I am back from a maker of desktop engravers and small embroidery machines. They need a NEMA 17 hybrid stepper motor for their belt axes: two-phase, bipolar, 1.8° a step. They would take 200,000 a year. To win the order, our factory cost has to stay under about 4 euros.

**Ratings**
- 0.42 A a phase at 6.72 V, 5.6 W with both phases on
- 0.23 N m holding torque
- 0.16 N m while stepping, up to 300 rpm, from their 24 V chopper driver

**Room**
- The motor sits in a pocket 43 mm square, and the body may be 34 mm long behind the mounting face.
- A panel lies right behind it, so the cable must leave sideways, near the rear end. The connector may stand out 7 mm from the body's side.
- The moving axis carries the motor, so they want it under 280 g.

**What it fits**
- Mounting plate: pilot 22 mm (+0/-0.033), 2 mm high; M3 screws on a 31 mm square that reach up to 4 mm into the motor.
- Pulley: shaft 5 mm (+0/-0.012), 21 mm out from the mounting face, with a flat 17 mm long that leaves 4.5 mm across.
- Cable: a six-way JST PHR-6 plug, phase A on pins 1 and 4, phase B on 3 and 6.

**Loads and duty**
- The belt pulls 28 N sideways, 20 mm from the mounting face.
- The shaft's end may be pushed inwards with 10 N, and the shaft must not shift.
- The machines stand indoors in dry air of up to 40 °C. They often hold position for hours with full current in both phases, and some brackets are plastic. The winding must stay below 130 °C.

**Design reasoning**

**What the ratings fix**

A step of 1.8° is a quarter of a tooth pitch, so the rotor has 360 / (4 × 1.8) = 50 teeth. A phase at 6.72 V and 0.42 A has 16 ohms. The belt sets the side load. The bearings' middles end up 24.6 mm apart, with the 28 N acting 23 mm beyond the front one. The front bearing then carries 28 × 47.6 / 24.6 = 54 N and the rear one 26 N.

**Fitting the core into 43 mm and the bearings into 34 mm**

A closed aluminium can round the core would keep dust out. With 1 mm walls in a 43 mm pocket it leaves a 41 mm core, and the yoke outside the slots falls from 2.2 to 1.7 mm. I leave the core open, 42 mm square, and clamp it between two 42.2 mm caps.

The length goes to a 9 mm rear cap, a 16.5 mm core and an 8 mm front cap: 33.5 mm. This works only because the bearings sit inside the ring of coil ends. The front one starts 2.5 mm from the core. Placed beyond the 4.6 mm high winding pegs, it would add at least 2.1 mm, and the body would be 35.6 mm long.

**Poles, bore and copper**

Eight poles stand 45° apart, which is 6.25 rotor pitches, so each pole is a quarter pitch out from the next. Each has six teeth. Its stem is 4.4 mm wide, because it carries the magnet's flux to the yoke as well as the coil's.

A larger bore gives the teeth a longer lever but takes room from the coils. At 26 mm, each coil has a section of 2.8 × 2 mm. At 28 mm it would have about 1.8 × 2 = 3.6 mm², and 125 turns of 0.19 mm wire are 3.5 mm² of bare copper, with no room for enamel. I stay at 26 mm.

A coil takes 6.7 m of wire: 0.0172 × 6.7 / 0.0284 = 4.06 ohms, so four in series give 16.2. I estimate 0.24 N m of holding torque, still to be tested.

**Two toothed cores and one magnet**

The rotor has two cores of 13 sheets with a 2 mm neodymium disc between them. A ferrite disc is cheaper but has about a third of the remanence, and the length leaves no room to make that up.

The cores must sit half a tooth pitch apart. Their interlocks lie a quarter pitch off the teeth, so when one core is turned over and the holes are lined up on pins, the offset is right. One die serves both cores.

The shaft is stainless 303, which is practically non-magnetic. A magnetic shaft would bridge the two cores. The cores are 0.02 mm tight on it. Even 50 MPa of grip at a friction of 0.1 carries π × 5.12² / 2 × 13 × 5 = 2,700 N mm, well over the 230 needed. Epoxy fills the tooth gaps before the rotor is ground.

**Holding a gap of 0.08 mm**

The rotor is 25.84 mm across in the 26 mm bore. Plain bushes cost less than ball bearings, but their running clearance and wear come straight out of this gap. I use two shielded 625 bearings. The belt bends the shaft between them by only 644 × 24.6² / (15.6 × 193,000 × 30.7) = 0.004 mm. I estimate that the fits take 0.05 mm at worst.

The rear cap centres on the bore with a 1 mm spigot. The front cap can't, because the rotor stands 0.2 mm out of the core there. Four corner lugs, bored to 50 mm, hold the core's ground corners instead. Each cap's register is turned in the same chucking as its bearing seat.

A wave washer behind the rear bearing pushes the rotor against the front cap's shoulder. It is 0.225 mm thick and lies flat at 40 N after 0.6 mm, so squeezed by 0.4 mm, as fitted, it gives 27 N. Rotor and stator are paired in length to ±0.15 mm, which keeps it at 40 × 0.25 / 0.6 = 17 N or more. A washer of 0.2 mm lies flat at 28 N and could fall to 12 N. That is only 2 N above the 10 N push, and the rotor's weight, the magnet's pull and the belt would use it up.

**Caps: cast, and in aluminium**

Milling the front cap from plate starts with about 57 g of metal for a part of about 22 g, and every pocket costs machine time. At 4 euros a motor, that rules it out. Die casting leaves only the fits, faces and threads to cut. It asks for draft: 1° outside, mostly 3° in the cored walls, and up to 0.4 mm of stock where the tool turns.

Zinc casts well too. The two caps have about 17 cm³, so zinc adds 17 × 3.9 = 66 g and takes the motor past 280 g. They are aluminium A380.

**Four holes shared by two sets of screws**

The tie screws come from behind into the mounting threads. M3 × 25 with heads sunk 3.8 mm engage 3.3 mm and leave 4.7 mm for the machine's screws. A 20 mm screw would not reach the front cap, and a 30 mm one would come out of the mounting face. At 0.6 N m each pulls about 0.6 / (0.2 × 0.003) = 1,000 N.

**From the coils to the plug**

Two moulded PA6 insulators line the slots from both ends and give the needle winder its pegs. The crossovers run round the front one. The four ends leave at the rear.

A socket fixed outside the wall would stand out by its whole 8.25 mm, ears included. I let its ears into a window of the rear cap, between the core and a 0.8 mm board, so it stands out 6.1 mm. Its ears butt on the rear insulator, which shares the push of the plug with the board's pegs. The winding ends are soldered straight to the board, which saves terminal pins. A PET film keeps the joints off the cap.

**Sheets by the million**

The motor has 33 stator and 26 rotor sheets, nearly 12 million a year. Progressive dies stamp them from 0.5 mm electrical steel and lock them together, without welding or glue. The end sheet of each stack has holes instead of pegs, from the same die. Film and label are die-cut, and the shaft is turned and ground.

**Built upwards from the rear cap**

The stator is stacked, insulated, fitted with its board, wound and soldered. The rotor is pressed, filled and ground, then gets its spacers and bearings. The rear cap lies on an open nest and takes film, washer, stator, rotor and front cap, each held by its weight. The screws are driven from below. The magnet is magnetised in the closed motor, so the rotor goes in without being pulled to the bore. The motor is replaced whole: four screws and a plug.

**Check against the brief**

- Step angle, pilot, shaft, flat, plug and pins: met as drawn. 50 teeth give 1.8°. The pilot is 22 mm across and 2 mm high, to be turned to h8 (+0/-0.033). The shaft is 5 h7 (+0/-0.012) and 21 mm out, its flat 17 mm long and 4.5 mm across. The socket takes the PHR-6, with phase A on pins 1 and 4 and B on 3 and 6.
- Body: met, 33.5 mm long (limit 34) and 42.2 mm square (limit 43). Connector: met, 6.1 mm out without the plug (limit 7). Rear: met, the screw heads are sunk 1.4 mm below the face.
- Mounting screws: met, 4.7 mm free for their 4 mm.
- Mass: met, 220 to 240 g by estimate (limit 280).
- Voltage and power: met within about 2% when cold, 6.8 V and 5.7 W at 16.2 ohms. A hot winding takes more.
- Holding torque: to be tested. The estimate of 0.24 N m falls to 0.22 if the gap grows to 0.09 mm, so the gap is the first thing to watch.
- 0.16 N m at 300 rpm: to be tested with their driver. With an estimated 25 mH, 12 V induced by the magnet and 16.2 × 1.43 × 0.42 = 9.7 V across a winding at 130 °C, the phase needs a sine of √((12 + 9.7)² + 16.5²) = 27 V at its peak. In whole steps the driver reverses its full 24 V, which is worth a sine of 4 / π × 24 = 31 V; in microsteps it gives less. Fewer turns would cost holding torque, so if the test falls short, can the machines' supply go above 24 V, or their top speed below 300 rpm?
- Belt pull: met, 28 × 23 / 12.3 = 52 MPa in the shaft at the front bearing. Even doubled for the notch at the flat, that is under half of 303's fatigue limit of about 240 MPa. With 37 N of preload the front bearing sees at most 0.56 × 54 + 2 × 37 = 104 N; rated at about 1,100 N, it lasts (1,100 / 104)³ = 1,200 million turns. End push: to be tested at the lowest preload. Its 17 N against 10 N leaves 7 N for the rotor's weight, the magnet's pull and the belt.
- Winding temperature: missed on plastic brackets. I estimate a rise of 85 to 95 K, so up to 135 °C. The wire is a 155 °C grade and survives, but the insulators are good for only 130 °C and the socket for 85 °C. The bare core can burn a hand. On plastic, the driver must halve the current at standstill: a quarter of the heat leaves a rise of about 24 K, but only about half the holding torque. An axis that needs it all must have a metal bracket, and a guard if the motor tests too hot to touch. The maker has to say which axes can do with half. To be tested: long jobs on plastic, whose moves still take full current, and both winding and socket on metal. A job with few stops would bring the same 135 °C, so its axis needs a metal bracket too, or a lower running current if that still gives 0.16 N m.
- Cost: not costed; parts and assembly must be priced against the 4 euros before release. Cast caps, the open core, shared dies and direct soldering serve it.

Two trade-offs remain. There is no seal round the socket, and without power only the magnet's weak detent holds the shaft.

The model below still counts on full current at standstill with no guard. I can't release the motor until the heat is settled, the cost is priced and the end push has passed its test. The holding torque and the top speed wait for their tests.

design.py (build123d, millimetres) builds the pieces and their assembly, and ends with product, the parts list, where each made piece names the folder of its shop programs. Its other words: bodies: what moves as one, the first standing still; joins: how the copies of a body hold; joints: a tree, each at 0 in the pose drawn; flexible: thin and springy; cables: drawn only; order: each copy with the way it comes from, and how far; show: about six seconds of the product at work; set: formed after fitting; in_place: wound, tied or threaded where it sits; yearly: how many are made in a year; spec: the ratings, loads, sizes and flows of such a product; drives: what moves each axis.

FILE: design.py
"""NEMA 17 hybrid stepper motor, 34 mm body: two phases, 1.8 degree steps, 0.42 A, 0.23 N m."""

from math import ceil, cos, pi, radians, sin, tan

from build123d import *


# NEMA 17 flange and shaft
HOLE_SQUARE = 31
SCREW_D, SCREW_PITCH = 3, 0.5
PILOT_D, PILOT_H = 22, 2
SHAFT_D, SHAFT_OUT = 5, 21
FLAT_L, FLAT_ACROSS, FLAT_RUNOUT = 17, 4.5, 0.5
FLAT_ANGLE = -112  # where the flat faces, from +x
TIP_CHAMFER = 0.5

# Both caps
CAP_W, CAP_CHAMFER, CAP_BLEND = 42.2, 4, 2.5
CAP_DRAFT, CORE_DRAFT = 1, 3  # outer walls, cored walls
STOCK = 0.4  # cast on for turning
LEAD_IN, EDGE_BREAK = 0.3, 0.15
SHAFT_HOLE_D = 8.5
CAVITY_AF, CAVITY_R = 38.6, 2  # octagonal room for the coil ends
CAST_FILLET = 0.5
SEAT_D = 16.01  # 16 H7 for a 625 bearing

# Front cap
FRONT_H = 8
LUG_H, LUG_GAP = 1.8, 28.5
REGISTER_D = 50.02  # 50 H7: centres the cap on the core's corners, which are ground to 50 h5 and bare under the lugs
RECESS_D, RECESS_DEPTH = 33, 0.5
PILOT_RELIEF = 0.2  # the pilot runs on below the mounting face
COUNTERSINK_D = 3.6
FRONT_CAVITY_DEPTH = 5.4
FRONT_BOSS_D = 23
SHOULDER_D, SHOULDER_RELIEF = 13, 0.4  # only the outer ring bears on the cap

# Rear cap
REAR_H, REAR_EDGE_R = 9, 1.2
LEDGE_W, LEDGE_OUT, LEDGE_H, LEDGE_R, LEDGE_EDGE_R = 16, 3.5, 2.4, 1.2, 0.8
WINDOW_W = 16.2
RAIL_FROM = 20.8  # a push on the plug lays the board on a rail at each side of the window, under the socket's ears
REST_AT, REST_L, REST_W = 23.6, 1.4, 10  # and on a rib near the ledge's end
BOARD_PLAY = 0.25  # over rails and rib: the cap seats on the core alone, and doesn't clamp the board
REAR_FLOOR = 1.6
TRAY_W, TRAY_END = 13, 22.6  # room under the solder joints
SPIGOT_D, SPIGOT_H, SPIGOT_RELIEF = 25.98, 1, 0.2  # enters the stator bore
BOSS_DRAFT = 1.5
COUNTERBORE_D, COUNTERBORE_DEPTH = 6.5, 3.8  # the tie screws engage 3.3 and leave 4.7 of each mounting thread
PAD_D, PAD_H = 8.2, 4.9  # backs each counterbore
CLEARANCE_D = 3.4  # for M3

# Stator core
SHEET = 0.5
STATOR_SHEETS = 33
CORE_W, CORE_D, CORE_BLEND = 42, 50, 2
BORE_D = 26
POLES, POLE_TEETH, POLE_TOOTH_PITCH = 8, 6, 7.1  # pitch in degrees
POLE_GAP_W, TOOTH_DEPTH = 0.9, 0.7
STEM_W, SHOE_BACK, YOKE_AF = 4.4, 14.3, 37.6  # the stems carry the magnet's flux to the yoke as well as the coils'
SLOT_OPENING, SLOT_R = 1.6, 0.4
STATOR_LOCK_D, STATOR_LOCK_AT = 1.6, (19, 11.3)  # half-sheared interlocks
LOCK_H, LOCK_GRIP = 0.25, 0.02  # the pegs are that much larger than their pits

# Insulators
LINER, LINER_PLAY, LINER_L = 0.75, 0.05, 8  # slot walls: 0.6 at their tips, the least that the mould fills
MOULD_DRAFT = 0.5
RIM_AF, RIM_H, RIM_R = 37.8, 2.6, 1
SADDLE_H, SADDLE_R = 0.7, 0.5  # over each pole stem
FLANGE_D, FLANGE_H, FLANGE_TOP_W, FLANGE_SHOULDER = 27.8, 3.6, 6, 1.5  # keeps the coil out of the bore
SLIT_W = 1.8  # for the winding needle
WIRE_PEG_D, WIRE_PEG_H, WIRE_PEG_AT = 1.6, 4.6, 19  # on the rim's corners; the wire is pulled against their outer side
POST_D, POST_AT = 2.8, 18.2  # carry the board
PEG_D, PEG_HEAD_D, PEG_HEAD_H = 1.8, 2.6, 0.6  # staked over the board

# Coils: 4.05 ohms each; four in series give a phase within the rated 16 ohms +-10% and 24 mH +-20%
WIRE_D, TURNS = 0.19, 125
COIL_FROM, COIL_W, COIL_BUILD, COIL_PLAY = 15.2, 2.8, 2, 0.02
WIRE_LANES = (0.2, 0.8)  # heights over the rim at which phases A and B pass the pegs
WRAP_PITCH, LEAD_BEND = 0.25, 1
COIL_ROWS = 7  # the outer layer as coarse ridges

# Rotor
AIR_GAP = 0.08
ROTOR_TEETH, ROTOR_GAP_W = 50, 0.95
ROTOR_SHEETS = 13  # in each core
ROTOR_LEAD = 0.2  # past the stator's front face; it clears the rear cap's spigot by 0.7, and by 0.5 with the wave washer flat
ROTOR_LOCKS, ROTOR_LOCK_D, ROTOR_LOCK_AT = 5, 1.2, 9
MAGNET_D, MAGNET_BORE, MAGNET_H = 24, 5.3, 2
RESIN_D = 25.76
ROTOR_BORE, ROTOR_SEAT_D = 5.1, 5.12  # the cores pass over the journals and are pressed onto the seat
JOURNAL_D = 5.005  # 5 k5 for the 625 bearings, which pass over the 5 h7 output end
SPACER_D, SPACER_BORE, SPACER_H = 7.5, 5.25, 2.3
SHAFT_TAIL = 0.5  # past the rear bearing

# Bearings 625 and their preload
BEARING_D, BEARING_W, INNER_RING_D = 16, 5, 8.5
SHIELD_D, SHIELD_SUNK, SHIELD_LIP = 13.4, 0.3, 0.2
BEARING_EDGE, BEARING_PLAY = 0.3, 0.03
WASHER_D, WASHER_BORE, WASHER_T, WAVES = 15.7, 11.5, 0.225, 3
WASHER_FREE, WASHER_FITTED = 0.825, 0.425  # 27 N, over twice the rated axial load; at 40 N it lies flat, still elastic, and stops the bearing

# Tie screws ISO 7045, with a thread-locking patch, tightened to 0.6 N m
SCREW_L, HEAD_D, HEAD_H = 25, 5.6, 2.4

# Socket: PH 2.0 type, six ways, side entry, in the wide housing that stepper makers use; takes a JST PHR-6 plug
SOCKET_W, SOCKET_H, SOCKET_L, SOCKET_MOUTH = 16, 5.4, 6, 27.2
KEY_W, KEY_L = 9, 4.2  # the open top keys the plug
PLUG_W, PLUG_H, PLUG_L, SOCKET_ROOF = 12.9, 3.5, 4.9, 0.5  # the JST PH cavity
EAR_W, EAR_L, EAR_AT = 1.4, 2.25, 7  # shut in between core and board, they butt on the insulator's wall
LATCH_L, LATCH_W, LATCH_AT = 1.6, 1, (3, 5.8)
PINS, PIN_PITCH, PIN_W = 6, 2, 0.5
PIN_ROW = 1.7  # from the outside of the keyed wall, as in JST PH
PIN_X, PIN_L, PIN_TAIL = -20.7, 5.4, 1.3

# Board
BOARD_T, BOARD_END = 0.8, 25.7
BOARD_INNER, BOARD_AF, BOARD_WING, BOARD_R = 15, 37.2, 10.2, 0.5
PEG_HOLE_D, PIN_HOLE_D = 1.9, 0.8
LEAD_PITCH, LEAD_PAD_X, NOTCH_W, NOTCH_DEPTH = 2.8, -18.2, 1, 1.5

# Insulating ring
FILM_T, FILM_AF, FILM_BORE, FILM_NOTCH_D, FILM_PLAY = 0.2, 36.4, 28, 9.6, 0.7

# Label
LABEL_W, LABEL_H, LABEL_R, LABEL_T = 25, 12.7, 1.5, 0.1
LABEL_Z = 16.3

# Heights above the rear face
STACK = STATOR_SHEETS * SHEET
CORE_TOP = REAR_H + STACK
FACE_Z = CORE_TOP + FRONT_H
ROTOR_L = 2 * ROTOR_SHEETS * SHEET + MAGNET_H
ROTOR_TOP = CORE_TOP + ROTOR_LEAD
ROTOR_Z = ROTOR_TOP - ROTOR_L
MAGNET_Z = ROTOR_Z + ROTOR_SHEETS * SHEET
REAR_BEARING_Z = ROTOR_Z - SPACER_H - BEARING_W
REAR_SEAT_Z = REAR_BEARING_Z - WASHER_FITTED
SHAFT_Z = REAR_BEARING_Z - SHAFT_TAIL
SHAFT_L = FACE_Z + SHAFT_OUT - SHAFT_Z
SOCKET_Z = REAR_H - SOCKET_H
BOARD_Z = SOCKET_Z - BOARD_T
REST_H = BOARD_Z - BOARD_PLAY - LEDGE_H  # rails and rib, from the ledge
PIN_H, SOCKET_FLOOR = SOCKET_H - PIN_ROW, SOCKET_H - SOCKET_ROOF - PLUG_H  # from the board
COIL_END = SADDLE_H + COIL_BUILD  # from either face of the core
FRONT_BOSS_Z = ROTOR_LEAD + SPACER_H - LEAD_IN  # this and the next from the core's front face
FRONT_SEAT_Z = ROTOR_LEAD + SPACER_H + BEARING_W

POLE_PITCH = 360 / POLES
HALF_POLE = POLE_PITCH / 2
ROTOR_D = BORE_D - 2 * AIR_GAP
CORE_OFFSET = 180 / ROTOR_TEETH  # half a tooth pitch between the north and the south core
SLEEVE = LINER + LINER_PLAY
SCREW_XY = [(x * HOLE_SQUARE / 2, y * HOLE_SQUARE / 2) for x, y in ((1, 1), (-1, 1), (-1, -1), (1, -1))]
PIN_Y = [((PINS - 1) / 2 - k) * PIN_PITCH for k in range(PINS)]
LEAD_PINS = (1, 3, 4, 6)  # A, B, A return, B return
LEAD_Y = [(1.5 - k) * LEAD_PITCH for k in range(len(LEAD_PINS))]


def polar(radius, angle):
    return radius * cos(radians(angle)), radius * sin(radians(angle))


def slope(height, angle):
    return height * tan(radians(angle))


STATOR_LOCK_XY = [(a * x, b * y) for x, y in (STATOR_LOCK_AT, STATOR_LOCK_AT[::-1]) for a in (1, -1) for b in (1, -1)]
# The rotor's interlocks lie a quarter of a pitch off the teeth: with one core turned over and their holes in line, the cores are half a pitch apart
ROTOR_LOCK_XY = [polar(ROTOR_LOCK_AT, CORE_OFFSET / 2 + k * 360 / ROTOR_LOCKS) for k in range(ROTOR_LOCKS)]
POLE_GAP_ANGLES = [p * POLE_PITCH + (k + 1 - POLE_TEETH / 2) * POLE_TOOTH_PITCH for p in range(POLES) for k in range(POLE_TEETH - 1)]
ROTOR_GAP_ANGLES = [(2 * k + 1) * CORE_OFFSET for k in range(ROTOR_TEETH)]
SLOT_ANGLES = [HALF_POLE + p * POLE_PITCH for p in range(POLES)]
BOARD_PEG_XY = [polar(POST_AT, 180 + side * HALF_POLE) for side in (1, -1)]
LEAD_PEG_ANGLES = [180 + side * 3 * HALF_POLE for side in (-1, 1)]


def turned(angles):
    return [Rot(0, 0, angle) for angle in angles]


def level(z):
    return Plane.XY.offset(z)


def octagon(across, corner):
    with BuildSketch() as shape:
        RegularPolygon(across / 2, POLES, major_radius=False, rotation=HALF_POLE)
        fillet(shape.vertices(), corner)
    return shape.sketch


def ring(points, rounded=None):
    """A half section, given as (radius, z), revolved about z; the corner named rounded gets the casting fillet."""
    with BuildPart() as solid:
        with BuildSketch(Plane.XZ) as section:
            Polygon(*points, align=None)
            if rounded:
                fillet(section.vertices().sort_by_distance(rounded)[0], CAST_FILLET)
        revolve(axis=Axis.Z)
    return solid.part


def hanging(sketch, top, depth, angle):
    """The sketch at the height top, drawn down with draft."""
    with BuildPart() as solid:
        extrude(sketch, depth, dir=(0, 0, 1), taper=angle)
        mirror(about=level(top / 2), mode=Mode.REPLACE)
    return solid.part


def cap_outline():
    with BuildSketch() as outline:
        Rectangle(CAP_W, CAP_W)
        chamfer(outline.vertices(), CAP_CHAMFER)
        fillet(outline.vertices(), CAP_BLEND)
    return outline.sketch


def front_casting():
    """The front cap as cast. z = 0 is its seat on the core, and the parting."""
    top, floor = FRONT_H + STOCK, FRONT_H - RECESS_DEPTH
    pilot, pilot_top, boss_end = PILOT_D / 2 + STOCK, FRONT_H + PILOT_H + STOCK, FRONT_BOSS_Z - STOCK
    boss, seat, hole = FRONT_BOSS_D / 2, SEAT_D / 2 - STOCK, SHAFT_HOLE_D / 2 - STOCK
    with BuildPart() as casting:
        extrude(cap_outline(), top, taper=CAP_DRAFT)
        with BuildSketch():  # corner lugs
            add(cap_outline())
            Rectangle(LUG_GAP, 2 * CAP_W, mode=Mode.SUBTRACT)
            Rectangle(2 * CAP_W, LUG_GAP, mode=Mode.SUBTRACT)
            Circle(REGISTER_D / 2 - STOCK, mode=Mode.SUBTRACT)
        extrude(amount=-(LUG_H + STOCK))
        with BuildSketch():  # stock on the seat
            add(cap_outline())
            Circle(REGISTER_D / 2 - STOCK / 2, mode=Mode.INTERSECT)
        extrude(amount=-STOCK)
        with BuildSketch(level(-STOCK)):  # coil cavity, with the bearing boss in it
            add(octagon(CAVITY_AF, CAVITY_R))
        extrude(amount=FRONT_CAVITY_DEPTH + STOCK, taper=CORE_DRAFT, mode=Mode.SUBTRACT)
        add(ring([(0, boss_end), (boss - slope(FRONT_CAVITY_DEPTH - boss_end, CORE_DRAFT), boss_end), (boss, FRONT_CAVITY_DEPTH), (0, FRONT_CAVITY_DEPTH)]))
        fillet(casting.edges().filter_by_position(Axis.Z, FRONT_CAVITY_DEPTH - 0.01, FRONT_CAVITY_DEPTH + 0.01), CAST_FILLET)
        # Recess and pilot
        add(ring([(0, floor), (RECESS_D / 2 - RECESS_DEPTH, floor), (RECESS_D / 2 + STOCK, top), (0, top)]), mode=Mode.SUBTRACT)
        add(ring([(0, floor), (pilot + EDGE_BREAK, floor), (pilot, floor + EDGE_BREAK), (pilot - slope(pilot_top - floor, CORE_DRAFT), pilot_top), (0, pilot_top)]))
        # Cored bearing seat and shaft hole
        corner = (seat - STOCK / 4, FRONT_SEAT_Z - STOCK)
        add(ring([(0, boss_end), (seat + STOCK / 2, boss_end), corner, (hole + STOCK / 2, FRONT_SEAT_Z - STOCK), (hole, pilot_top), (0, pilot_top)], corner), mode=Mode.SUBTRACT)
    return casting.part


def front_inner_profile():
    """What is turned from the core's side, as (radius, z): lug tops, register, seat, bearing seat and shaft hole."""
    register, seat, hole, relief = REGISTER_D / 2, SEAT_D / 2, SHAFT_HOLE_D / 2, FRONT_SEAT_Z + SHOULDER_RELIEF
    lugs = [(register + LEAD_IN, -LUG_H), (register, LEAD_IN - LUG_H), (register, 0)]
    bearing = [(seat + LEAD_IN, FRONT_BOSS_Z), (seat, FRONT_BOSS_Z + LEAD_IN), (seat, FRONT_SEAT_Z), (SHOULDER_D / 2, FRONT_SEAT_Z), (SHOULDER_D / 2 - SHOULDER_RELIEF, relief), (hole, relief)]
    return lugs, bearing


def front_outer_profile():
    """What is turned from the shaft's side, as (radius, z): the shaft hole's edge and the pilot."""
    hole, pilot, top = SHAFT_HOLE_D / 2, PILOT_D / 2, FRONT_H + PILOT_H
    return [(hole, top - EDGE_BREAK), (hole + EDGE_BREAK, top), (pilot - EDGE_BREAK, top), (pilot, top - EDGE_BREAK), (pilot, FRONT_H - PILOT_RELIEF)]


def make_front_cap():
    lugs, bearing = front_inner_profile()
    outer, clear, groove = front_outer_profile(), (FRONT_BOSS_D + CAVITY_AF) / 4, (PILOT_D + RECESS_D) / 4
    with BuildPart() as cap:
        add(front_casting())
        add(ring([(0, -CAP_W), (CAP_W, -CAP_W), (CAP_W, -LUG_H), *lugs, (clear, 0), (clear, FRONT_BOSS_Z), *bearing, *outer,
                  (groove, FRONT_H - PILOT_RELIEF), (groove, FRONT_H), (CAP_W, FRONT_H), (CAP_W, CAP_W), (0, CAP_W)]), mode=Mode.SUBTRACT)
        with Locations(level(FRONT_H)), Locations(*SCREW_XY):  # M3 through: mounting screws in front, tie screws behind
            CounterSinkHole(SCREW_D / 2, COUNTERSINK_D / 2, counter_sink_angle=90)
    return cap.part


def board_rest():
    """The rib near the ledge's end."""
    with BuildPart() as rest:
        with BuildSketch(level(LEDGE_H)), Locations((-REST_AT, 0)):
            SlotOverall(REST_W, REST_L, rotation=90)
        extrude(amount=REST_H, taper=2 * CORE_DRAFT)
    return rest.part


def rear_room():
    """What the die's core forms in the rear cap: the coil cavity round the pads and the boss, and the socket's window."""
    top, boss_top = REAR_H + STOCK, REAR_H + SPIGOT_H + STOCK
    boss, out = SPIGOT_D / 2 + STOCK / 2, CAP_W / 2 + LEDGE_OUT
    with BuildPart() as room:
        add(hanging(octagon(CAVITY_AF, CAVITY_R), top, top - REAR_FLOOR, CORE_DRAFT))
        with Locations(level(REAR_FLOOR)), Locations(*SCREW_XY):
            Cone(PAD_D / 2 + slope(PAD_H - REAR_FLOOR, CORE_DRAFT), PAD_D / 2, PAD_H - REAR_FLOOR, align=(Align.CENTER, Align.CENTER, Align.MIN), mode=Mode.SUBTRACT)
        add(ring([(0, REAR_FLOOR), (boss + slope(boss_top - REAR_FLOOR, BOSS_DRAFT), REAR_FLOOR), (boss, boss_top), (0, boss_top)]), mode=Mode.SUBTRACT)
        fillet(room.faces().sort_by(Axis.Z)[0].edges(), CAST_FILLET)
        with BuildPart():  # window, with the rails and the rib that back the board; outside the wall its sides and end shut on the die's cavity
            lean = slope(top - LEDGE_H, CORE_DRAFT)
            with BuildSketch(mode=Mode.PRIVATE) as window, Locations((-BOARD_INNER, 0)):
                Rectangle(out + STOCK + lean - BOARD_INNER, WINDOW_W + 2 * lean, align=(Align.MAX, Align.CENTER))
            add(hanging(window.sketch, top, top - LEDGE_H, CORE_DRAFT))
            with BuildSketch(level(LEDGE_H)):
                Rectangle(2 * RAIL_FROM, CAP_W)
            extrude(amount=REST_H, taper=2 * CORE_DRAFT, mode=Mode.SUBTRACT)
            add(board_rest(), mode=Mode.SUBTRACT)
        with BuildSketch(mode=Mode.PRIVATE) as tray, Locations((-TRAY_END, 0)):
            RectangleRounded(TRAY_END - BOARD_INNER, TRAY_W, LEDGE_R, align=(Align.MIN, Align.CENTER))
        add(hanging(tray.sketch, BOARD_Z, BOARD_Z - REAR_FLOOR, 2 * CORE_DRAFT))
    return room.part


def rear_outside():
    """What the die's cavity forms: the walls, the ledge and the rear face."""
    with BuildPart() as outside:
        add(hanging(cap_outline(), REAR_H + STOCK, REAR_H + STOCK, CAP_DRAFT))
        fillet(outside.faces().sort_by(Axis.Z)[0].edges(), REAR_EDGE_R)
        with BuildPart() as ledge:  # under the socket
            with BuildSketch(mode=Mode.PRIVATE) as plan, Locations((-CAP_W / 2, 0)):
                RectangleRounded(2 * LEDGE_OUT, LEDGE_W, LEDGE_R)
            add(hanging(plan.sketch, LEDGE_H, LEDGE_H, CORE_DRAFT))
            fillet(ledge.faces().sort_by(Axis.Z)[0].edges(), LEDGE_EDGE_R)
        add(board_rest())
        with BuildSketch(), Locations(*SCREW_XY):  # counterbores
            Circle(COUNTERBORE_D / 2)
        extrude(amount=COUNTERBORE_DEPTH, taper=CORE_DRAFT, mode=Mode.SUBTRACT)
    return outside.part


def rear_cores():
    """The pins of the die's core: the bearing seat with the centre hole, and the four tie screws' holes."""
    top, boss_top = REAR_H + STOCK, REAR_H + SPIGOT_H + STOCK
    seat, hole, screw = SEAT_D / 2 - STOCK, SHAFT_HOLE_D / 2, CLEARANCE_D / 2
    corner = (seat - STOCK / 2, REAR_SEAT_Z + STOCK)
    centre = ring([(0, 0), (hole, 0), (hole + slope(REAR_SEAT_Z, CORE_DRAFT), REAR_SEAT_Z + STOCK), corner, (seat + STOCK / 2, boss_top), (0, boss_top)], corner)
    pin = ring([(0, COUNTERBORE_DEPTH), (screw, COUNTERBORE_DEPTH), (screw + slope(top - COUNTERBORE_DEPTH, BOSS_DRAFT), top), (0, top)])
    return [centre, *[Pos(x, y) * pin for x, y in SCREW_XY]]


def rear_casting():
    """The rear cap as cast. z = 0 is its outer face."""
    top, boss = REAR_H + STOCK, SPIGOT_D / 2 + STOCK / 2
    with BuildPart() as casting:
        add(rear_outside())
        add(rear_room(), mode=Mode.SUBTRACT)
        add(ring([(0, top), (boss + slope(SPIGOT_H, BOSS_DRAFT), top), (boss, top + SPIGOT_H), (0, top + SPIGOT_H)]))
        add(rear_cores(), mode=Mode.SUBTRACT)
    return casting.part


def rear_profile():
    """What is turned, as (radius, z): the spigot and the bearing seat."""
    spigot, seat, top = SPIGOT_D / 2, SEAT_D / 2, REAR_H + SPIGOT_H
    outer = [(spigot - LEAD_IN, top), (spigot, top - LEAD_IN), (spigot, REAR_H - SPIGOT_RELIEF)]
    inner = [(seat + LEAD_IN, top), (seat, top - LEAD_IN), (seat, REAR_SEAT_Z)]
    return outer, inner


def make_rear_cap():
    outer, inner = rear_profile()
    clear = SHOE_BACK
    with BuildPart() as cap:
        add(rear_casting())
        add(ring([(0, REAR_SEAT_Z), *inner[::-1], *outer, (clear, REAR_H - SPIGOT_RELIEF), (clear, REAR_H), (CAP_W, REAR_H), (CAP_W, CAP_W), (0, CAP_W)]), mode=Mode.SUBTRACT)
    return cap.part


def core_outline(diameter=CORE_D):
    with BuildSketch() as outline:
        Rectangle(CORE_W, CORE_W)
        Circle(diameter / 2, mode=Mode.INTERSECT)
        fillet(outline.vertices(), CORE_BLEND)
    return outline.sketch


def slot(inset=0.0):
    """The winding slot between two poles, about +x, or an outline that far inside it."""
    side, yoke, half = STEM_W / 2 + inset, YOKE_AF / 2 - inset, radians(HALF_POLE)
    at_shoe = Vector((SHOE_BACK + inset - side * sin(half)) / cos(half), side).rotate(Axis.Z, -HALF_POLE)
    at_yoke = Vector(yoke, side).rotate(Axis.Z, -HALF_POLE)
    with BuildSketch() as shape:
        Polygon(at_shoe, at_yoke, (yoke / cos(half), 0), (at_yoke.X, -at_yoke.Y), (at_shoe.X, -at_shoe.Y), align=None)
        if inset < SLOT_R:
            fillet(shape.vertices(), SLOT_R)
    return shape.sketch


def open_slot():
    with BuildSketch() as shape:
        add(slot())
        with Locations((SHOE_BACK, 0)):
            Rectangle(2 * (SHOE_BACK - BORE_D / 2 + TOOTH_DEPTH), SLOT_OPENING)
    return shape.sketch


def tooth_gap(radius, width):
    """A round-bottomed gap on +x that reaches one tooth depth to either side of that radius."""
    with BuildSketch() as gap:
        with Locations((radius, 0)):
            SlotOverall(2 * TOOTH_DEPTH, width)
    return gap.sketch


def stator_sheet():
    with BuildSketch() as sheet:
        add(core_outline())
        Circle(BORE_D / 2, mode=Mode.SUBTRACT)
        with Locations(*turned(SLOT_ANGLES)):
            add(open_slot(), mode=Mode.SUBTRACT)
        with Locations(*turned(POLE_GAP_ANGLES)):
            add(tooth_gap(BORE_D / 2, POLE_GAP_W), mode=Mode.SUBTRACT)
        with Locations(*SCREW_XY):
            Circle(CLEARANCE_D / 2, mode=Mode.SUBTRACT)
    return sheet.sketch


def rotor_sheet():
    with BuildSketch() as sheet:
        Circle(ROTOR_D / 2)
        Circle(ROTOR_BORE / 2, mode=Mode.SUBTRACT)
        with Locations(*turned(ROTOR_GAP_ANGLES)):
            add(tooth_gap(ROTOR_D / 2, ROTOR_GAP_W), mode=Mode.SUBTRACT)
    return sheet.sketch


def lamination(sheet, lock_d, locks, last=False):
    """Each sheet has pits below and pegs above that lock it to the next; the last of a stack has holes instead."""
    with BuildPart() as part:
        extrude(sheet, SHEET)
        with BuildSketch(), Locations(*locks):
            Circle((lock_d - LOCK_GRIP) / 2)
        extrude(amount=SHEET if last else LOCK_H, mode=Mode.SUBTRACT)
        if not last:
            with BuildSketch(level(SHEET)), Locations(*locks):
                Circle(lock_d / 2)
            extrude(amount=LOCK_H)
    return part.part


def make_stator_lamination():
    return lamination(stator_sheet(), STATOR_LOCK_D, STATOR_LOCK_XY)


def lead_in(diameter, way):
    """An end sheet's ground teeth as (radius, z), with a chamfer at the stack's end: way is 1 in the bore, -1 on the rotor."""
    return [(diameter / 2, 0), (diameter / 2, SHEET - LEAD_IN), (diameter / 2 + way * LEAD_IN, SHEET)]


def make_stator_end_lamination():
    with BuildPart() as sheet:
        add(lamination(stator_sheet(), STATOR_LOCK_D, STATOR_LOCK_XY, last=True))
        land, mouth = lead_in(BORE_D, 1)[1:]
        add(ring([(0, land[1]), land, mouth, (0, SHEET)]), mode=Mode.SUBTRACT)
    return sheet.part


def make_rotor_lamination():
    return lamination(rotor_sheet(), ROTOR_LOCK_D, ROTOR_LOCK_XY)


def make_rotor_end_lamination():
    with BuildPart() as sheet:
        add(lamination(rotor_sheet(), ROTOR_LOCK_D, ROTOR_LOCK_XY, last=True))
        land, tip = lead_in(ROTOR_D, -1)[1:]
        add(ring([land, (ROTOR_D, land[1]), (ROTOR_D, SHEET), tip]), mode=Mode.SUBTRACT)
    return sheet.part


def slot_liner():
    """Lines half the length of one slot, below z = 0, with a slit for the needle."""
    lean = slope(LINER_L, MOULD_DRAFT)
    with BuildPart() as liner:
        extrude(slot(LINER_PLAY), LINER_L, dir=(0, 0, -1))
        draft(liner.faces().sort_by(Axis.Z)[1:-1], Plane.XY, -MOULD_DRAFT)
        with BuildSketch(level(-LINER_L)):
            add(slot(SLEEVE - lean))
            with Locations((SHOE_BACK, 0)):
                Rectangle(4 * SLEEVE, SLIT_W + 2 * lean)
        extrude(amount=LINER_L, taper=MOULD_DRAFT, mode=Mode.SUBTRACT)
    return liner.part


def pole_end():
    """The saddle over one pole stem, and the flange in front of its coil."""
    with BuildPart() as end:
        with BuildSketch():
            Polygon((0, 0), polar(YOKE_AF / 2, -HALF_POLE), polar(YOKE_AF / 2, HALF_POLE), align=None)
            RegularPolygon(SHOE_BACK + SLEEVE, POLES, major_radius=False, mode=Mode.INTERSECT)
            Rectangle(2 * (SHOE_BACK + SLEEVE - (STEM_W / 2 + SLEEVE) * sin(radians(HALF_POLE))) / cos(radians(HALF_POLE)), CORE_W, mode=Mode.INTERSECT)
            Circle(FLANGE_D / 2, mode=Mode.SUBTRACT)
            with Locations(*turned((HALF_POLE, -HALF_POLE))):
                Rectangle(CORE_W, SLIT_W, mode=Mode.SUBTRACT)
        extrude(amount=FLANGE_H, taper=MOULD_DRAFT)
        with BuildSketch(Plane.YZ):
            foot = FLANGE_TOP_W / 2 + 2 * FLANGE_SHOULDER
            Polygon((-foot, 0), (foot, 0), (foot, FLANGE_H - 2 * FLANGE_SHOULDER), (FLANGE_TOP_W / 2, FLANGE_H), (-FLANGE_TOP_W / 2, FLANGE_H), (-foot, FLANGE_H - 2 * FLANGE_SHOULDER), align=None)
        extrude(amount=CORE_W, mode=Mode.INTERSECT)
        with BuildSketch(Plane.YZ.offset(SHOE_BACK)) as saddle:
            Rectangle(STEM_W + 2 * SLEEVE, SADDLE_H, align=(Align.CENTER, Align.MIN))
            fillet(saddle.vertices().group_by(Axis.Y)[-1], SADDLE_R)
        extrude(amount=YOKE_AF / 2 - LINER / 2 - SHOE_BACK)
    return end.part


def rim(height):
    """The octagonal wall behind the coil ends."""
    inside = YOKE_AF / 2 - SLEEVE + slope(height, MOULD_DRAFT)
    with BuildPart() as wall:
        extrude(octagon(RIM_AF, RIM_R), height, taper=MOULD_DRAFT)
        with BuildSketch(mode=Mode.PRIVATE) as mouth:
            RegularPolygon(inside, POLES, major_radius=False, rotation=HALF_POLE)
        add(hanging(mouth.sketch, height, height, MOULD_DRAFT), mode=Mode.SUBTRACT)
    return wall.part


def wire_peg():
    tip = WIRE_PEG_D / 2 - slope(WIRE_PEG_H, MOULD_DRAFT)
    return ring([(0, 0), (WIRE_PEG_D / 2, 0), (tip, WIRE_PEG_H - EDGE_BREAK), (tip - EDGE_BREAK, WIRE_PEG_H), (0, WIRE_PEG_H)])


def coil_former(peg_angles):
    """What both insulators have: rim, pole ends, slot liners and wire pegs. z = 0 lies on the core's face."""
    with BuildPart() as former:
        add(rim(RIM_H))
        with PolarLocations(0, POLES):
            add(pole_end())
        with Locations(*turned(SLOT_ANGLES)):
            add(slot_liner())
        with Locations(*[polar(WIRE_PEG_AT, angle) for angle in peg_angles]):
            add(wire_peg())
    return former.part


def make_front_insulator():
    """The crossovers run round the outside of its eight pegs."""
    return coil_former(SLOT_ANGLES)


def make_rear_insulator(staked=True):
    """With two pegs that the leads are tied round, and a wall and two posts for the board."""
    stud = PEG_HEAD_H * (PEG_HEAD_D / PEG_D) ** 2
    with BuildPart() as insulator:
        add(coil_former(LEAD_PEG_ANGLES))
        with BuildPart():
            add(rim(SOCKET_H))
            with BuildSketch(), Locations((-CORE_W / 2, 0)):
                Rectangle(CORE_W, 2 * EAR_AT + EAR_W)
            extrude(amount=SOCKET_H, taper=MOULD_DRAFT, mode=Mode.INTERSECT)
        with BuildSketch(), Locations(*BOARD_PEG_XY):
            Circle(POST_D / 2)
        extrude(amount=SOCKET_H, taper=MOULD_DRAFT)
        with BuildSketch(level(SOCKET_H)), Locations(*BOARD_PEG_XY):
            Circle(PEG_D / 2)
        extrude(amount=BOARD_T if staked else BOARD_T + stud)
        if staked:
            with BuildSketch(level(SOCKET_H + BOARD_T)), Locations(*BOARD_PEG_XY):
                Circle(PEG_HEAD_D / 2)
            extrude(amount=PEG_HEAD_H)
    return insulator.part


def make_coil():
    """Wound round the pole on +x; z = 0 is the middle of the core."""
    wide, long, row = STEM_W + 2 * (SLEEVE + COIL_PLAY), STACK + 2 * SADDLE_H, COIL_W / COIL_ROWS
    with BuildPart() as layer:
        with BuildSketch(Plane.YZ):
            RectangleRounded(wide + 2 * COIL_BUILD, long + 2 * COIL_BUILD, SADDLE_R + COIL_BUILD)
        extrude(amount=row)
        chamfer(layer.faces().filter_by(Axis.X).edges(), row / 4)
    with BuildPart() as coil:
        with Locations(*[(COIL_FROM + k * row, 0) for k in range(COIL_ROWS)]):
            add(layer.part)
        with BuildSketch(Plane.YZ.offset(COIL_FROM)):
            RectangleRounded(wide, long, SADDLE_R)
        extrude(amount=COIL_W, mode=Mode.SUBTRACT)
    return coil.part


def make_board():
    corner = BOARD_AF / 2 / cos(radians(POLE_PITCH))
    half = [(-BOARD_INNER, BOARD_WING), (BOARD_WING - corner, BOARD_WING), (SOCKET_W / 2 - corner, SOCKET_W / 2), (-BOARD_END, SOCKET_W / 2)]
    with BuildPart() as board:
        with BuildSketch() as outline:
            Polygon(*half, *[(x, -y) for x, y in half[::-1]], align=None)
            fillet(outline.vertices(), BOARD_R)
            with Locations(*[(-BOARD_INNER, y) for y in LEAD_Y]):
                SlotOverall(2 * NOTCH_DEPTH, NOTCH_W, mode=Mode.SUBTRACT)
            with Locations(*BOARD_PEG_XY):
                Circle(PEG_HOLE_D / 2, mode=Mode.SUBTRACT)
            with Locations(*[(PIN_X, y) for y in PIN_Y]):
                Circle(PIN_HOLE_D / 2, mode=Mode.SUBTRACT)
        extrude(amount=BOARD_T)
    return board.part


def make_socket():
    """Its mouth is at x = 0 and faces -x; z = 0 lies on the board."""
    low = (Align.MIN, Align.CENTER, Align.MIN)
    with BuildPart() as socket:
        Box(SOCKET_L, SOCKET_W, SOCKET_H, align=low)
        fillet(socket.edges().filter_by(Axis.X) + socket.faces().sort_by(Axis.X)[0].edges(), LEAD_IN)
        with Locations(*[(SOCKET_L, side * EAR_AT, 0) for side in (1, -1)]):
            Box(EAR_L, EAR_W, SOCKET_H, align=low)
        with Locations((0, 0, SOCKET_FLOOR)):
            Box(PLUG_L, PLUG_W, PLUG_H, align=low, mode=Mode.SUBTRACT)
            Box(KEY_L, KEY_W, SOCKET_H, align=low, mode=Mode.SUBTRACT)
        with BuildSketch(Plane.YZ), Locations((0, SOCKET_FLOOR + PLUG_H / 2)):  # lead-in round the mouth
            Rectangle(PLUG_W + 2 * EDGE_BREAK, PLUG_H + 2 * EDGE_BREAK)
        extrude(amount=EDGE_BREAK, taper=45, mode=Mode.SUBTRACT)
        with Locations(*[(LATCH_AT[0] - LATCH_L / 2, side * LATCH_AT[1], SOCKET_FLOOR) for side in (1, -1)]):
            Box(LATCH_L, LATCH_W, SOCKET_H, align=low, mode=Mode.SUBTRACT)
        with Locations(*[(0, y, PIN_H - PIN_W / 2) for y in PIN_Y]):
            Box(SOCKET_L, PIN_W, PIN_W, align=low, mode=Mode.SUBTRACT)
    return socket.part


def make_socket_pin():
    with BuildPart() as pin:
        with BuildSketch(Plane.XZ) as side:
            half = PIN_W / 2
            Polygon((-half, -PIN_TAIL), (half, -PIN_TAIL), (half, PIN_H + half), (-PIN_L, PIN_H + half), (-PIN_L, PIN_H - half), (-half, PIN_H - half), align=None)
            fillet(side.vertices().group_by(Axis.Y)[-1].sort_by(Axis.X)[-1], PIN_W)
        extrude(amount=half, both=True)
        chamfer(pin.faces().sort_by(Axis.X)[0].edges(), EDGE_BREAK)
    return pin.part


def make_insulating_ring():
    with BuildPart() as film:
        with BuildSketch():
            add(octagon(FILM_AF, CAVITY_R))
            with Locations((FILM_PLAY - TRAY_END, 0)):
                RectangleRounded(TRAY_END - SHOE_BACK, TRAY_W - FILM_PLAY, LEDGE_R, align=(Align.MIN, Align.CENTER))
            Circle(FILM_BORE / 2, mode=Mode.SUBTRACT)
            with Locations(*SCREW_XY):
                Circle(FILM_NOTCH_D / 2, mode=Mode.SUBTRACT)
        extrude(amount=FILM_T)
    return film.part


def shaft_profile():
    """The shaft's side as (radius, z), from its rear end: journal, rotor seat, journal, output end."""
    out, journal, seat = SHAFT_D / 2, JOURNAL_D / 2, ROTOR_SEAT_D / 2
    start, end, past = ROTOR_Z - SHAFT_Z, ROTOR_TOP - SHAFT_Z, CORE_TOP + FRONT_SEAT_Z - SHAFT_Z
    return [(out - LEAD_IN, 0), (journal, LEAD_IN), (journal, start - LEAD_IN), (seat, start), (seat, end), (journal, end + LEAD_IN),
            (journal, past), (out, past + LEAD_IN), (out, SHAFT_L - TIP_CHAMFER), (out - TIP_CHAMFER, SHAFT_L)]


def make_shaft():
    with BuildPart() as shaft:
        add(ring([(0, 0), *shaft_profile(), (0, SHAFT_L)]))
        with BuildSketch(Plane.XZ), Locations((FLAT_ACROSS - SHAFT_D / 2, SHAFT_L - FLAT_L - FLAT_RUNOUT)):
            RectangleRounded(SHAFT_D, 2 * FLAT_L, FLAT_RUNOUT, align=(Align.MIN, Align.MIN))
        extrude(amount=SHAFT_D, both=True, mode=Mode.SUBTRACT)
    return shaft.part


def sleeve(outside, bore, height, edge):
    with BuildPart() as part:
        with BuildSketch():
            Circle(outside / 2)
            Circle(bore / 2, mode=Mode.SUBTRACT)
        extrude(amount=height)
        chamfer(part.edges().filter_by(GeomType.CIRCLE), edge)
    return part.part


def make_magnet():
    return sleeve(MAGNET_D, MAGNET_BORE, MAGNET_H, EDGE_BREAK)


def make_spacer():
    return sleeve(SPACER_D, SPACER_BORE, SPACER_H, EDGE_BREAK)


def make_rotor_resin():
    """Fills the gap between the cores and their tooth gaps; z = 0 is the magnet's middle."""
    with BuildPart() as resin:
        with BuildSketch():
            Circle(RESIN_D / 2)
            Circle(MAGNET_D / 2, mode=Mode.SUBTRACT)
        extrude(amount=MAGNET_H / 2, both=True)
        for side, angle in ((-1, CORE_OFFSET), (1, 0)):
            with BuildSketch(level(side * MAGNET_H / 2)):
                with Locations(*turned(a + angle for a in ROTOR_GAP_ANGLES)):
                    add(tooth_gap(ROTOR_D / 2, ROTOR_GAP_W))
                Circle(RESIN_D / 2, mode=Mode.INTERSECT)
            extrude(amount=side * (ROTOR_SHEETS * SHEET - LEAD_IN))
    return resin.part


def make_bearing_inner_ring():
    """Stepped at both ends, where the shields' lips run."""
    with BuildPart() as inner:
        add(sleeve(INNER_RING_D - 2 * SHIELD_LIP, SHAFT_D, BEARING_W, EDGE_BREAK))
        with BuildSketch(level(SHIELD_SUNK + SHIELD_LIP + BEARING_PLAY)):
            Circle(INNER_RING_D / 2)
            Circle(SHAFT_D / 2, mode=Mode.SUBTRACT)
        extrude(amount=BEARING_W - 2 * (SHIELD_SUNK + SHIELD_LIP + BEARING_PLAY))
    return inner.part


def make_bearing_outer_ring():
    """With its shields and the room of its balls as one solid."""
    with BuildPart() as outer:
        with BuildSketch():
            Circle(BEARING_D / 2)
        extrude(amount=BEARING_W)
        chamfer(outer.edges().filter_by(GeomType.CIRCLE), BEARING_EDGE)
        with Locations((0, 0, 0), (0, 0, BEARING_W)):
            Cylinder(SHIELD_D / 2, 2 * SHIELD_SUNK, mode=Mode.SUBTRACT)
        Hole(INNER_RING_D / 2 - SHIELD_LIP + BEARING_PLAY)
        with Locations((0, 0, BEARING_W / 2)):
            Cylinder(INNER_RING_D / 2 + BEARING_PLAY, BEARING_W - 2 * (SHIELD_SUNK + SHIELD_LIP), mode=Mode.SUBTRACT)
    return outer.part


def make_wave_washer():
    """At its free height, about z = 0: fitted, it is squeezed between the seat's floor and the outer ring."""
    rise, steps = (WASHER_FREE - WASHER_T) / 2, 12 * WAVES
    with BuildPart() as washer:
        with BuildLine() as rims:
            for diameter in (WASHER_BORE, WASHER_D):
                Spline(*[(*polar(diameter / 2, 360 * k / steps), rise * cos(2 * pi * WAVES * k / steps) - WASHER_T / 2) for k in range(steps)], periodic=True)
        add(Solid.extrude(Face.make_surface_from_curves(*rims.edges()), (0, 0, WASHER_T)))
    return washer.part


def make_tie_screw():
    with BuildPart() as screw:
        with BuildSketch():
            Circle(SCREW_D / 2)
        extrude(amount=-SCREW_L)
        chamfer(screw.edges().sort_by(Axis.Z)[0], LEAD_IN)
        with BuildSketch():
            Circle(HEAD_D / 2)
        extrude(amount=HEAD_H)
        fillet(screw.edges().sort_by(Axis.Z)[-1], HEAD_H / 2)
        for plane in (Plane.XZ, Plane.YZ):  # cross recess
            with BuildSketch(plane), Locations((0, HEAD_H)):
                Trapezoid(SCREW_D, HEAD_H * 0.7, 60, rotation=180, align=(Align.CENTER, Align.MIN))
            extrude(amount=LEAD_IN, both=True, mode=Mode.SUBTRACT)
    return screw.part


def make_label():
    with BuildPart() as label:
        with BuildSketch():
            RectangleRounded(LABEL_W, LABEL_H, LABEL_R)
        extrude(amount=LABEL_T)
    return label.part

if __name__ == "__main__":
    stator_lamination, rotor_lamination, rotor_end = make_stator_lamination(), make_rotor_lamination(), make_rotor_end_lamination()
    coil, pin, spacer, screw = make_coil(), make_socket_pin(), make_spacer(), make_tie_screw()
    inner_ring, outer_ring = make_bearing_inner_ring(), make_bearing_outer_ring()
    over = Rot(180, 0, 0)
    rotor_cores = [Pos(0, 0, MAGNET_Z) * Rot(0, 0, CORE_OFFSET) * over, Pos(0, 0, MAGNET_Z + MAGNET_H)]
    bearings = [Pos(0, 0, REAR_BEARING_Z), Pos(0, 0, ROTOR_TOP + SPACER_H)]
    assembly = Compound(children=[
        Location() * make_rear_cap(),  # Rear cap-1
        Pos(0, 0, CORE_TOP) * make_front_cap(),  # Front cap-1
        *[Pos(0, 0, REAR_H + k * SHEET) * stator_lamination for k in range(STATOR_SHEETS - 1)],  # Stator lamination
        Pos(0, 0, CORE_TOP - SHEET) * make_stator_end_lamination(),  # Stator end lamination-1
        Pos(0, 0, CORE_TOP) * make_front_insulator(),  # Front insulator-1
        Pos(0, 0, REAR_H) * over * make_rear_insulator(),  # Rear insulator-1
        *[Pos(0, 0, REAR_H + STACK / 2) * Rot(0, 0, k * POLE_PITCH) * coil for k in range(POLES)],  # Coil
        Pos(0, 0, BOARD_Z) * make_board(),  # Board-1
        Pos(-SOCKET_MOUTH, 0, SOCKET_Z) * make_socket(),  # Socket-1
        *[Pos(PIN_X, y, SOCKET_Z) * pin for y in PIN_Y],  # Socket pin
        Pos(0, 0, REAR_FLOOR) * make_insulating_ring(),  # Insulating ring-1
        Pos(0, 0, SHAFT_Z) * Rot(0, 0, FLAT_ANGLE) * make_shaft(),  # Shaft-1
        *[core * Pos(0, 0, k * SHEET) * rotor_lamination for core in rotor_cores for k in range(ROTOR_SHEETS - 1)],  # Rotor lamination
        *[core * Pos(0, 0, (ROTOR_SHEETS - 1) * SHEET) * rotor_end for core in rotor_cores],  # Rotor end lamination
        Pos(0, 0, MAGNET_Z) * make_magnet(),  # Magnet-1
        Pos(0, 0, MAGNET_Z + MAGNET_H / 2) * make_rotor_resin(),  # Rotor resin-1
        *[Pos(0, 0, z) * spacer for z in (ROTOR_Z - SPACER_H, ROTOR_TOP)],  # Spacer
        *[place * inner_ring for place in bearings],  # Bearing inner ring
        *[place * outer_ring for place in bearings],  # Bearing outer ring
        Pos(0, 0, REAR_SEAT_Z + WASHER_FITTED / 2) * make_wave_washer(),  # Wave washer-1
        *[Pos(x, y, COUNTERBORE_DEPTH) * over * screw for x, y in SCREW_XY],  # Tie screw
        Pos(0, -CORE_W / 2, LABEL_Z) * Rot(90, 0, 0) * make_label(),  # Label-1
    ])


def copies(name, count):
    return [f"{name}-{k + 1}" for k in range(count)]


def wire_point(place, heading):
    return ["frame", list(place), list(Vector(heading).normalized())]


def coil_end(pole, z):
    """Where the wire leaves a coil's end, close to the rim."""
    return Vector(*polar(COIL_FROM + COIL_W - COIL_W / COIL_ROWS, pole * POLE_PITCH), z)


def round_peg(angle, z, first, last, rise=0.0):
    """A wire that lies on a peg, from its side that faces first to the side that faces last, and climbs by rise a turn."""
    steps, hand = ceil(abs(last - first) / 60), 1 if last > first else -1
    sides = [first + (last - first) * k / steps for k in range(steps + 1)]
    return [wire_point(Vector(*polar(WIRE_PEG_AT, angle), z) + Vector(*polar((WIRE_PEG_D + WIRE_D) / 2, side), rise * abs(side - first) / 360), polar(hand, side + 90))
            for side in sides]


def taut(start, way, end):
    """Straight from start to the way round the pegs, and straight on to end."""
    return [wire_point(start, Vector(way[0][1]) - start), *way, wire_point(end, end - Vector(way[-1][1]))]


def crossover(pole, lane):
    """On the front insulator: from one coil, round the outside of two pegs, to the next coil of the same phase."""
    z, pegs = CORE_TOP + COIL_END + WIRE_D / 2, [(pole - k) * POLE_PITCH - HALF_POLE for k in (0, 1)]
    way = [point for peg in pegs for point in round_peg(peg, CORE_TOP + RIM_H + lane, peg + HALF_POLE, peg - HALF_POLE)]
    return taut(coil_end(pole, z), way, coil_end(pole - 2, z))


def lead(pole, y, lane=0.0, wrap=None):
    """On the rear insulator: from a coil round the peg on its side (wrap: first and last), and through a notch to its pad under the board."""
    z, notch, side = REAR_H - COIL_END - WIRE_D / 2, -BOARD_INNER - NOTCH_DEPTH / 2, 1 if y > 0 else -1
    if wrap:
        peg = round_peg(LEAD_PEG_ANGLES[y < 0], REAR_H - RIM_H - lane, *wrap, -WRAP_PITCH)
        way = taut(coil_end(pole, z), peg, Vector(notch + LEAD_BEND / 2, y + side * LEAD_BEND, SOCKET_Z + LEAD_BEND))
    else:  # this coil lies over the notch
        way = [wire_point((notch, y, z), DOWN)]
    return [*way, wire_point((notch, y, SOCKET_Z), DOWN), wire_point((notch - LEAD_BEND, y, SOCKET_Z - LEAD_BEND), (-1, 0, 0)),
            wire_point((LEAD_PAD_X, y, BOARD_Z - WIRE_D / 2), (-1, 0, 0))]


STATOR_STACK = [*copies("Stator lamination", STATOR_SHEETS - 1), "Stator end lamination-1"]
ROTOR_SHEET_NAMES = copies("Rotor lamination", 2 * (ROTOR_SHEETS - 1))
REAR_CORE = [*ROTOR_SHEET_NAMES[:ROTOR_SHEETS - 1], "Rotor end lamination-1"]
FRONT_CORE = [*ROTOR_SHEET_NAMES[ROTOR_SHEETS - 1:], "Rotor end lamination-2"]
COILS, SOCKET_PINS, SCREWS = copies("Coil", POLES), copies("Socket pin", PINS), copies("Tie screw", len(SCREW_XY))
UP, DOWN = [0, 0, 1], [0, 0, -1]
SOCKET = "PH 2.0 type socket, 6 ways, side entry, 16 mm housing, through-hole tails, 2 A"


def stacked(sheets, way):
    return [{"put": sheets[:1]}, *[{"put": [sheet], "from": way, "travel": 2} for sheet in sheets[1:]]]


product = {
    "name": "NEMA 17 hybrid stepper motor, 34 mm, 0.42 A",
    "yearly": 200000,
    "pieces": {
        "Rear cap": {"folder": "rear_cap", "material": "aluminium A380", "finish": "blasted aluminium"},
        "Front cap": {"folder": "front_cap", "material": "aluminium A380", "finish": "blasted aluminium",
                      "threads": [{"male": False, "d": SCREW_D, "pitch": SCREW_PITCH, "from": [x, y, 0], "to": [x, y, FRONT_H]} for x, y in SCREW_XY]},
        "Stator lamination": {"folder": "stator_lamination", "material": "electrical steel M400-50A", "finish": "black paint"},
        "Stator end lamination": {"folder": "stator_end_lamination", "material": "electrical steel M400-50A", "finish": "black paint"},
        "Front insulator": {"folder": "front_insulator", "material": "PA6", "finish": "white plastic"},
        "Rear insulator": {"folder": "rear_insulator", "material": "PA6", "finish": "white plastic", "set": True},
        # Only the wire is bought; it is needle-wound on the poles, and each coil is drawn as one solid
        "Coil": {"bought": f"enamelled copper winding wire {WIRE_D} mm, solderable, 155 C, 6.7 m ({TURNS} turns, 4.05 ohm, 1.7 V, 0.42 A, 0.7 W)", "material": "copper", "finish": "copper", "grams": 1.7},
        "Board": {"folder": "board", "material": "FR4", "finish": "green"},
        "Socket": {"bought": SOCKET, "material": "PA6", "finish": "#ebe7de plastic", "grams": 0.35},
        "Socket pin": {"bought": SOCKET, "material": "brass C260", "finish": "tin", "grams": 0.02},
        "Insulating ring": {"folder": "insulating_ring", "material": "PET", "finish": "#e8e8e4 plastic"},
        "Shaft": {"folder": "shaft", "material": "stainless steel 303", "finish": "stainless steel"},
        "Rotor lamination": {"folder": "rotor_lamination", "material": "electrical steel M400-50A", "finish": "steel"},
        "Rotor end lamination": {"folder": "rotor_end_lamination", "material": "electrical steel M400-50A", "finish": "steel"},
        "Magnet": {"bought": f"NdFeB ring magnet N35SH {MAGNET_D} x {MAGNET_BORE} x {MAGNET_H}, axial", "finish": "nickel", "grams": 6.5},
        "Rotor resin": {"bought": "epoxy potting resin, 0.5 ml", "material": "resin", "finish": "#35a892 plastic", "grams": 0.6},
        "Spacer": {"folder": "spacer", "material": "PA6-GF30", "finish": "white plastic"},
        "Bearing inner ring": {"bought": "BEARING 625"},
        "Bearing outer ring": {"bought": "BEARING 625"},
        "Wave washer": {"bought": f"wave washer {WASHER_BORE} x {WASHER_D} x {WASHER_T}, {WAVES} waves, free height {WASHER_FREE}, flat at 40 N", "material": "spring steel", "finish": "blackened steel", "grams": 0.16, "flexible": True},
        "Tie screw": {"bought": f"ISO7045 M3x{SCREW_L}", "finish": "zinc steel"},
        "Label": {"folder": "label", "material": "PET", "finish": "#d3d7d9 plastic"},
    },
    "bodies": {
        "frame": ["Rear cap-1", "Front cap-1"],
        "rotor": ["Shaft-1", *REAR_CORE, *FRONT_CORE, "Magnet-1", "Rotor resin-1", *copies("Spacer", 2), *copies("Bearing inner ring", 2)],
    },
    "joins": [
        # The sheets are interlocked in the die, peg in pit; the tie screws and the shaft hold them after that
        *[[a, b, "press"] for stack in (STATOR_STACK, REAR_CORE, FRONT_CORE) for a, b in zip(stack, stack[1:])],
        *[["Shaft-1", sheet, "press"] for sheet in REAR_CORE + FRONT_CORE],
        *[["Shaft-1", inner, "press"] for inner in copies("Bearing inner ring", 2)],
        *[["Magnet-1", core[0], "glue"] for core in (REAR_CORE, FRONT_CORE)],
        *[["Rotor resin-1", core[0], "glue"] for core in (REAR_CORE, FRONT_CORE)],  # it bonds to every sheet
        *[[name, f"{end} insulator-1", "tie"] for name in COILS for end in ("Front", "Rear")],
        *[[name, "Board-1", "solder"] for name in SOCKET_PINS],
        ["Rear insulator-1", "Board-1", "stake"],
        ["Label-1", STATOR_STACK[STATOR_SHEETS // 2], "glue"],  # it sticks to all the sheets that it covers
    ],
    "joints": [{"name": "shaft", "type": "hinge", "on": "frame", "moves": "rotor", "at": [0, 0, FACE_Z], "axis": UP}],
    "drives": [{"joint": "shaft", "by": [STATOR_STACK[STATOR_SHEETS // 4], REAR_CORE[ROTOR_SHEETS // 2]], "rated": 0.16, "peak": 0.23, "speed": 1800, "brake": False}],
    # Supply: the host's two H-bridges on 24 V, chopped to 0.42 A a phase (6.72 V on 16 ohms); the host stops the motor by cutting them.
    # Phase A: pin 1, board, coils 3, 1, 7 and 5 in series, wound in turn left and right, board, pin 4; the board's tracks join socket and wires.
    # Phase B: pin 3, board, coils 4, 2, 8 and 6 likewise, board, pin 6. Pins 2 and 5 are free. There is no brake, encoder or sensor.
    "cables": [{"d": WIRE_D, "finish": "copper", "through": way} for way in (
        lead(2, LEAD_Y[0], WIRE_LANES[0], (90, 510)), *[crossover(pole, WIRE_LANES[0]) for pole in (2, 0, 6)], lead(4, LEAD_Y[2]),
        lead(3, LEAD_Y[1], WIRE_LANES[1], (-50, 150)), *[crossover(pole, WIRE_LANES[1]) for pole in (3, 1, 7)], lead(5, LEAD_Y[3], WIRE_LANES[0], (50, -150)))],
    "order": [
        {"group": "socket board", "steps": [{"put": ["Board-1"]}, {"put": ["Socket-1", *SOCKET_PINS], "from": UP, "travel": 5}]},
        {"group": "stator", "steps": [
            *stacked(STATOR_STACK[::-1], DOWN),
            {"put": ["Front insulator-1"], "from": UP, "travel": 12},
            {"put": ["Rear insulator-1"], "from": DOWN, "travel": 12},
            {"put": ["@socket board"], "from": DOWN, "travel": 10},
            # The winder ties the ends round the pegs and draws them through the board's notches, where they are soldered
            {"put": COILS[::2], "in_place": "wound"},
            {"put": COILS[1::2], "in_place": "wound"}]},
        {"group": "rear core", "steps": stacked(REAR_CORE[::-1], UP)},
        {"group": "front core", "steps": stacked(FRONT_CORE[::-1], DOWN)},
        # The press has depth stops, and pins in the end sheets' holes that clock the cores.
        # The rotor is ground and oiled once the resin has cured, and magnetised in the closed motor
        {"group": "rotor", "steps": [
            {"put": ["Shaft-1"]},
            {"put": ["@rear core"], "from": DOWN, "travel": 18},
            {"put": ["Magnet-1"], "from": UP, "travel": 40},
            {"put": ["@front core"], "from": UP, "travel": 40},
            {"put": ["Rotor resin-1"], "in_place": "poured"},
            {"put": ["Spacer-1"], "from": DOWN, "travel": 10},
            {"put": ["Spacer-2"], "from": UP, "travel": 32},
            {"put": ["Bearing inner ring-1", "Bearing outer ring-1"], "from": DOWN, "travel": 8},
            {"put": ["Bearing inner ring-2", "Bearing outer ring-2"], "from": UP, "travel": 30}]},
        # Built up on the rear cap, which lies on an open nest: each piece stays by its weight, and the screws are driven from below
        {"put": ["Rear cap-1"]},
        {"put": ["Insulating ring-1"], "from": UP, "travel": 12},
        {"put": ["Wave washer-1"], "from": UP, "travel": 12},
        {"put": ["@stator"], "from": UP, "travel": 12},
        # The rotor is held by its output end; it is gauged and paired with the stator to +-0.15 in length, for 17 to 37 N of preload
        {"put": ["@rotor"], "from": UP, "travel": 30},
        {"put": ["Front cap-1"], "from": UP, "travel": 34},
        {"put": SCREWS, "from": DOWN, "travel": 32},
        {"put": ["Label-1"], "from": [0, -1, 0], "travel": 5},
    ],
    "show": [
        *[{"move": {"shaft": 90 * k}, "seconds": 0.5} for k in (1, 2, 3, 4)],
        {"move": {"shaft": 1080}, "seconds": 2, "steady": True},
        {"move": {"shaft": 0}, "seconds": 2},
    ],
    "spec": {
        "grams": 220,
        "size": [SOCKET_MOUTH + CAP_W / 2, CAP_W, FACE_Z + SHAFT_OUT],
        "mates": [["Front cap-1", "NEMA 17"]],
        "volts": 6.72, "watts": 5.6,  # across each phase of four coils; both phases together
        "loads": [{"joint": "shaft", "newton_metres": 0.23},
                  {"on": "Shaft-1", "newtons": 28, "way": [1, 0, 0], "at": [0, 0, FACE_Z + 20]},
                  {"on": "Shaft-1", "newtons": 10, "way": DOWN, "at": [0, 0, FACE_Z + SHAFT_OUT]}],
    },
}
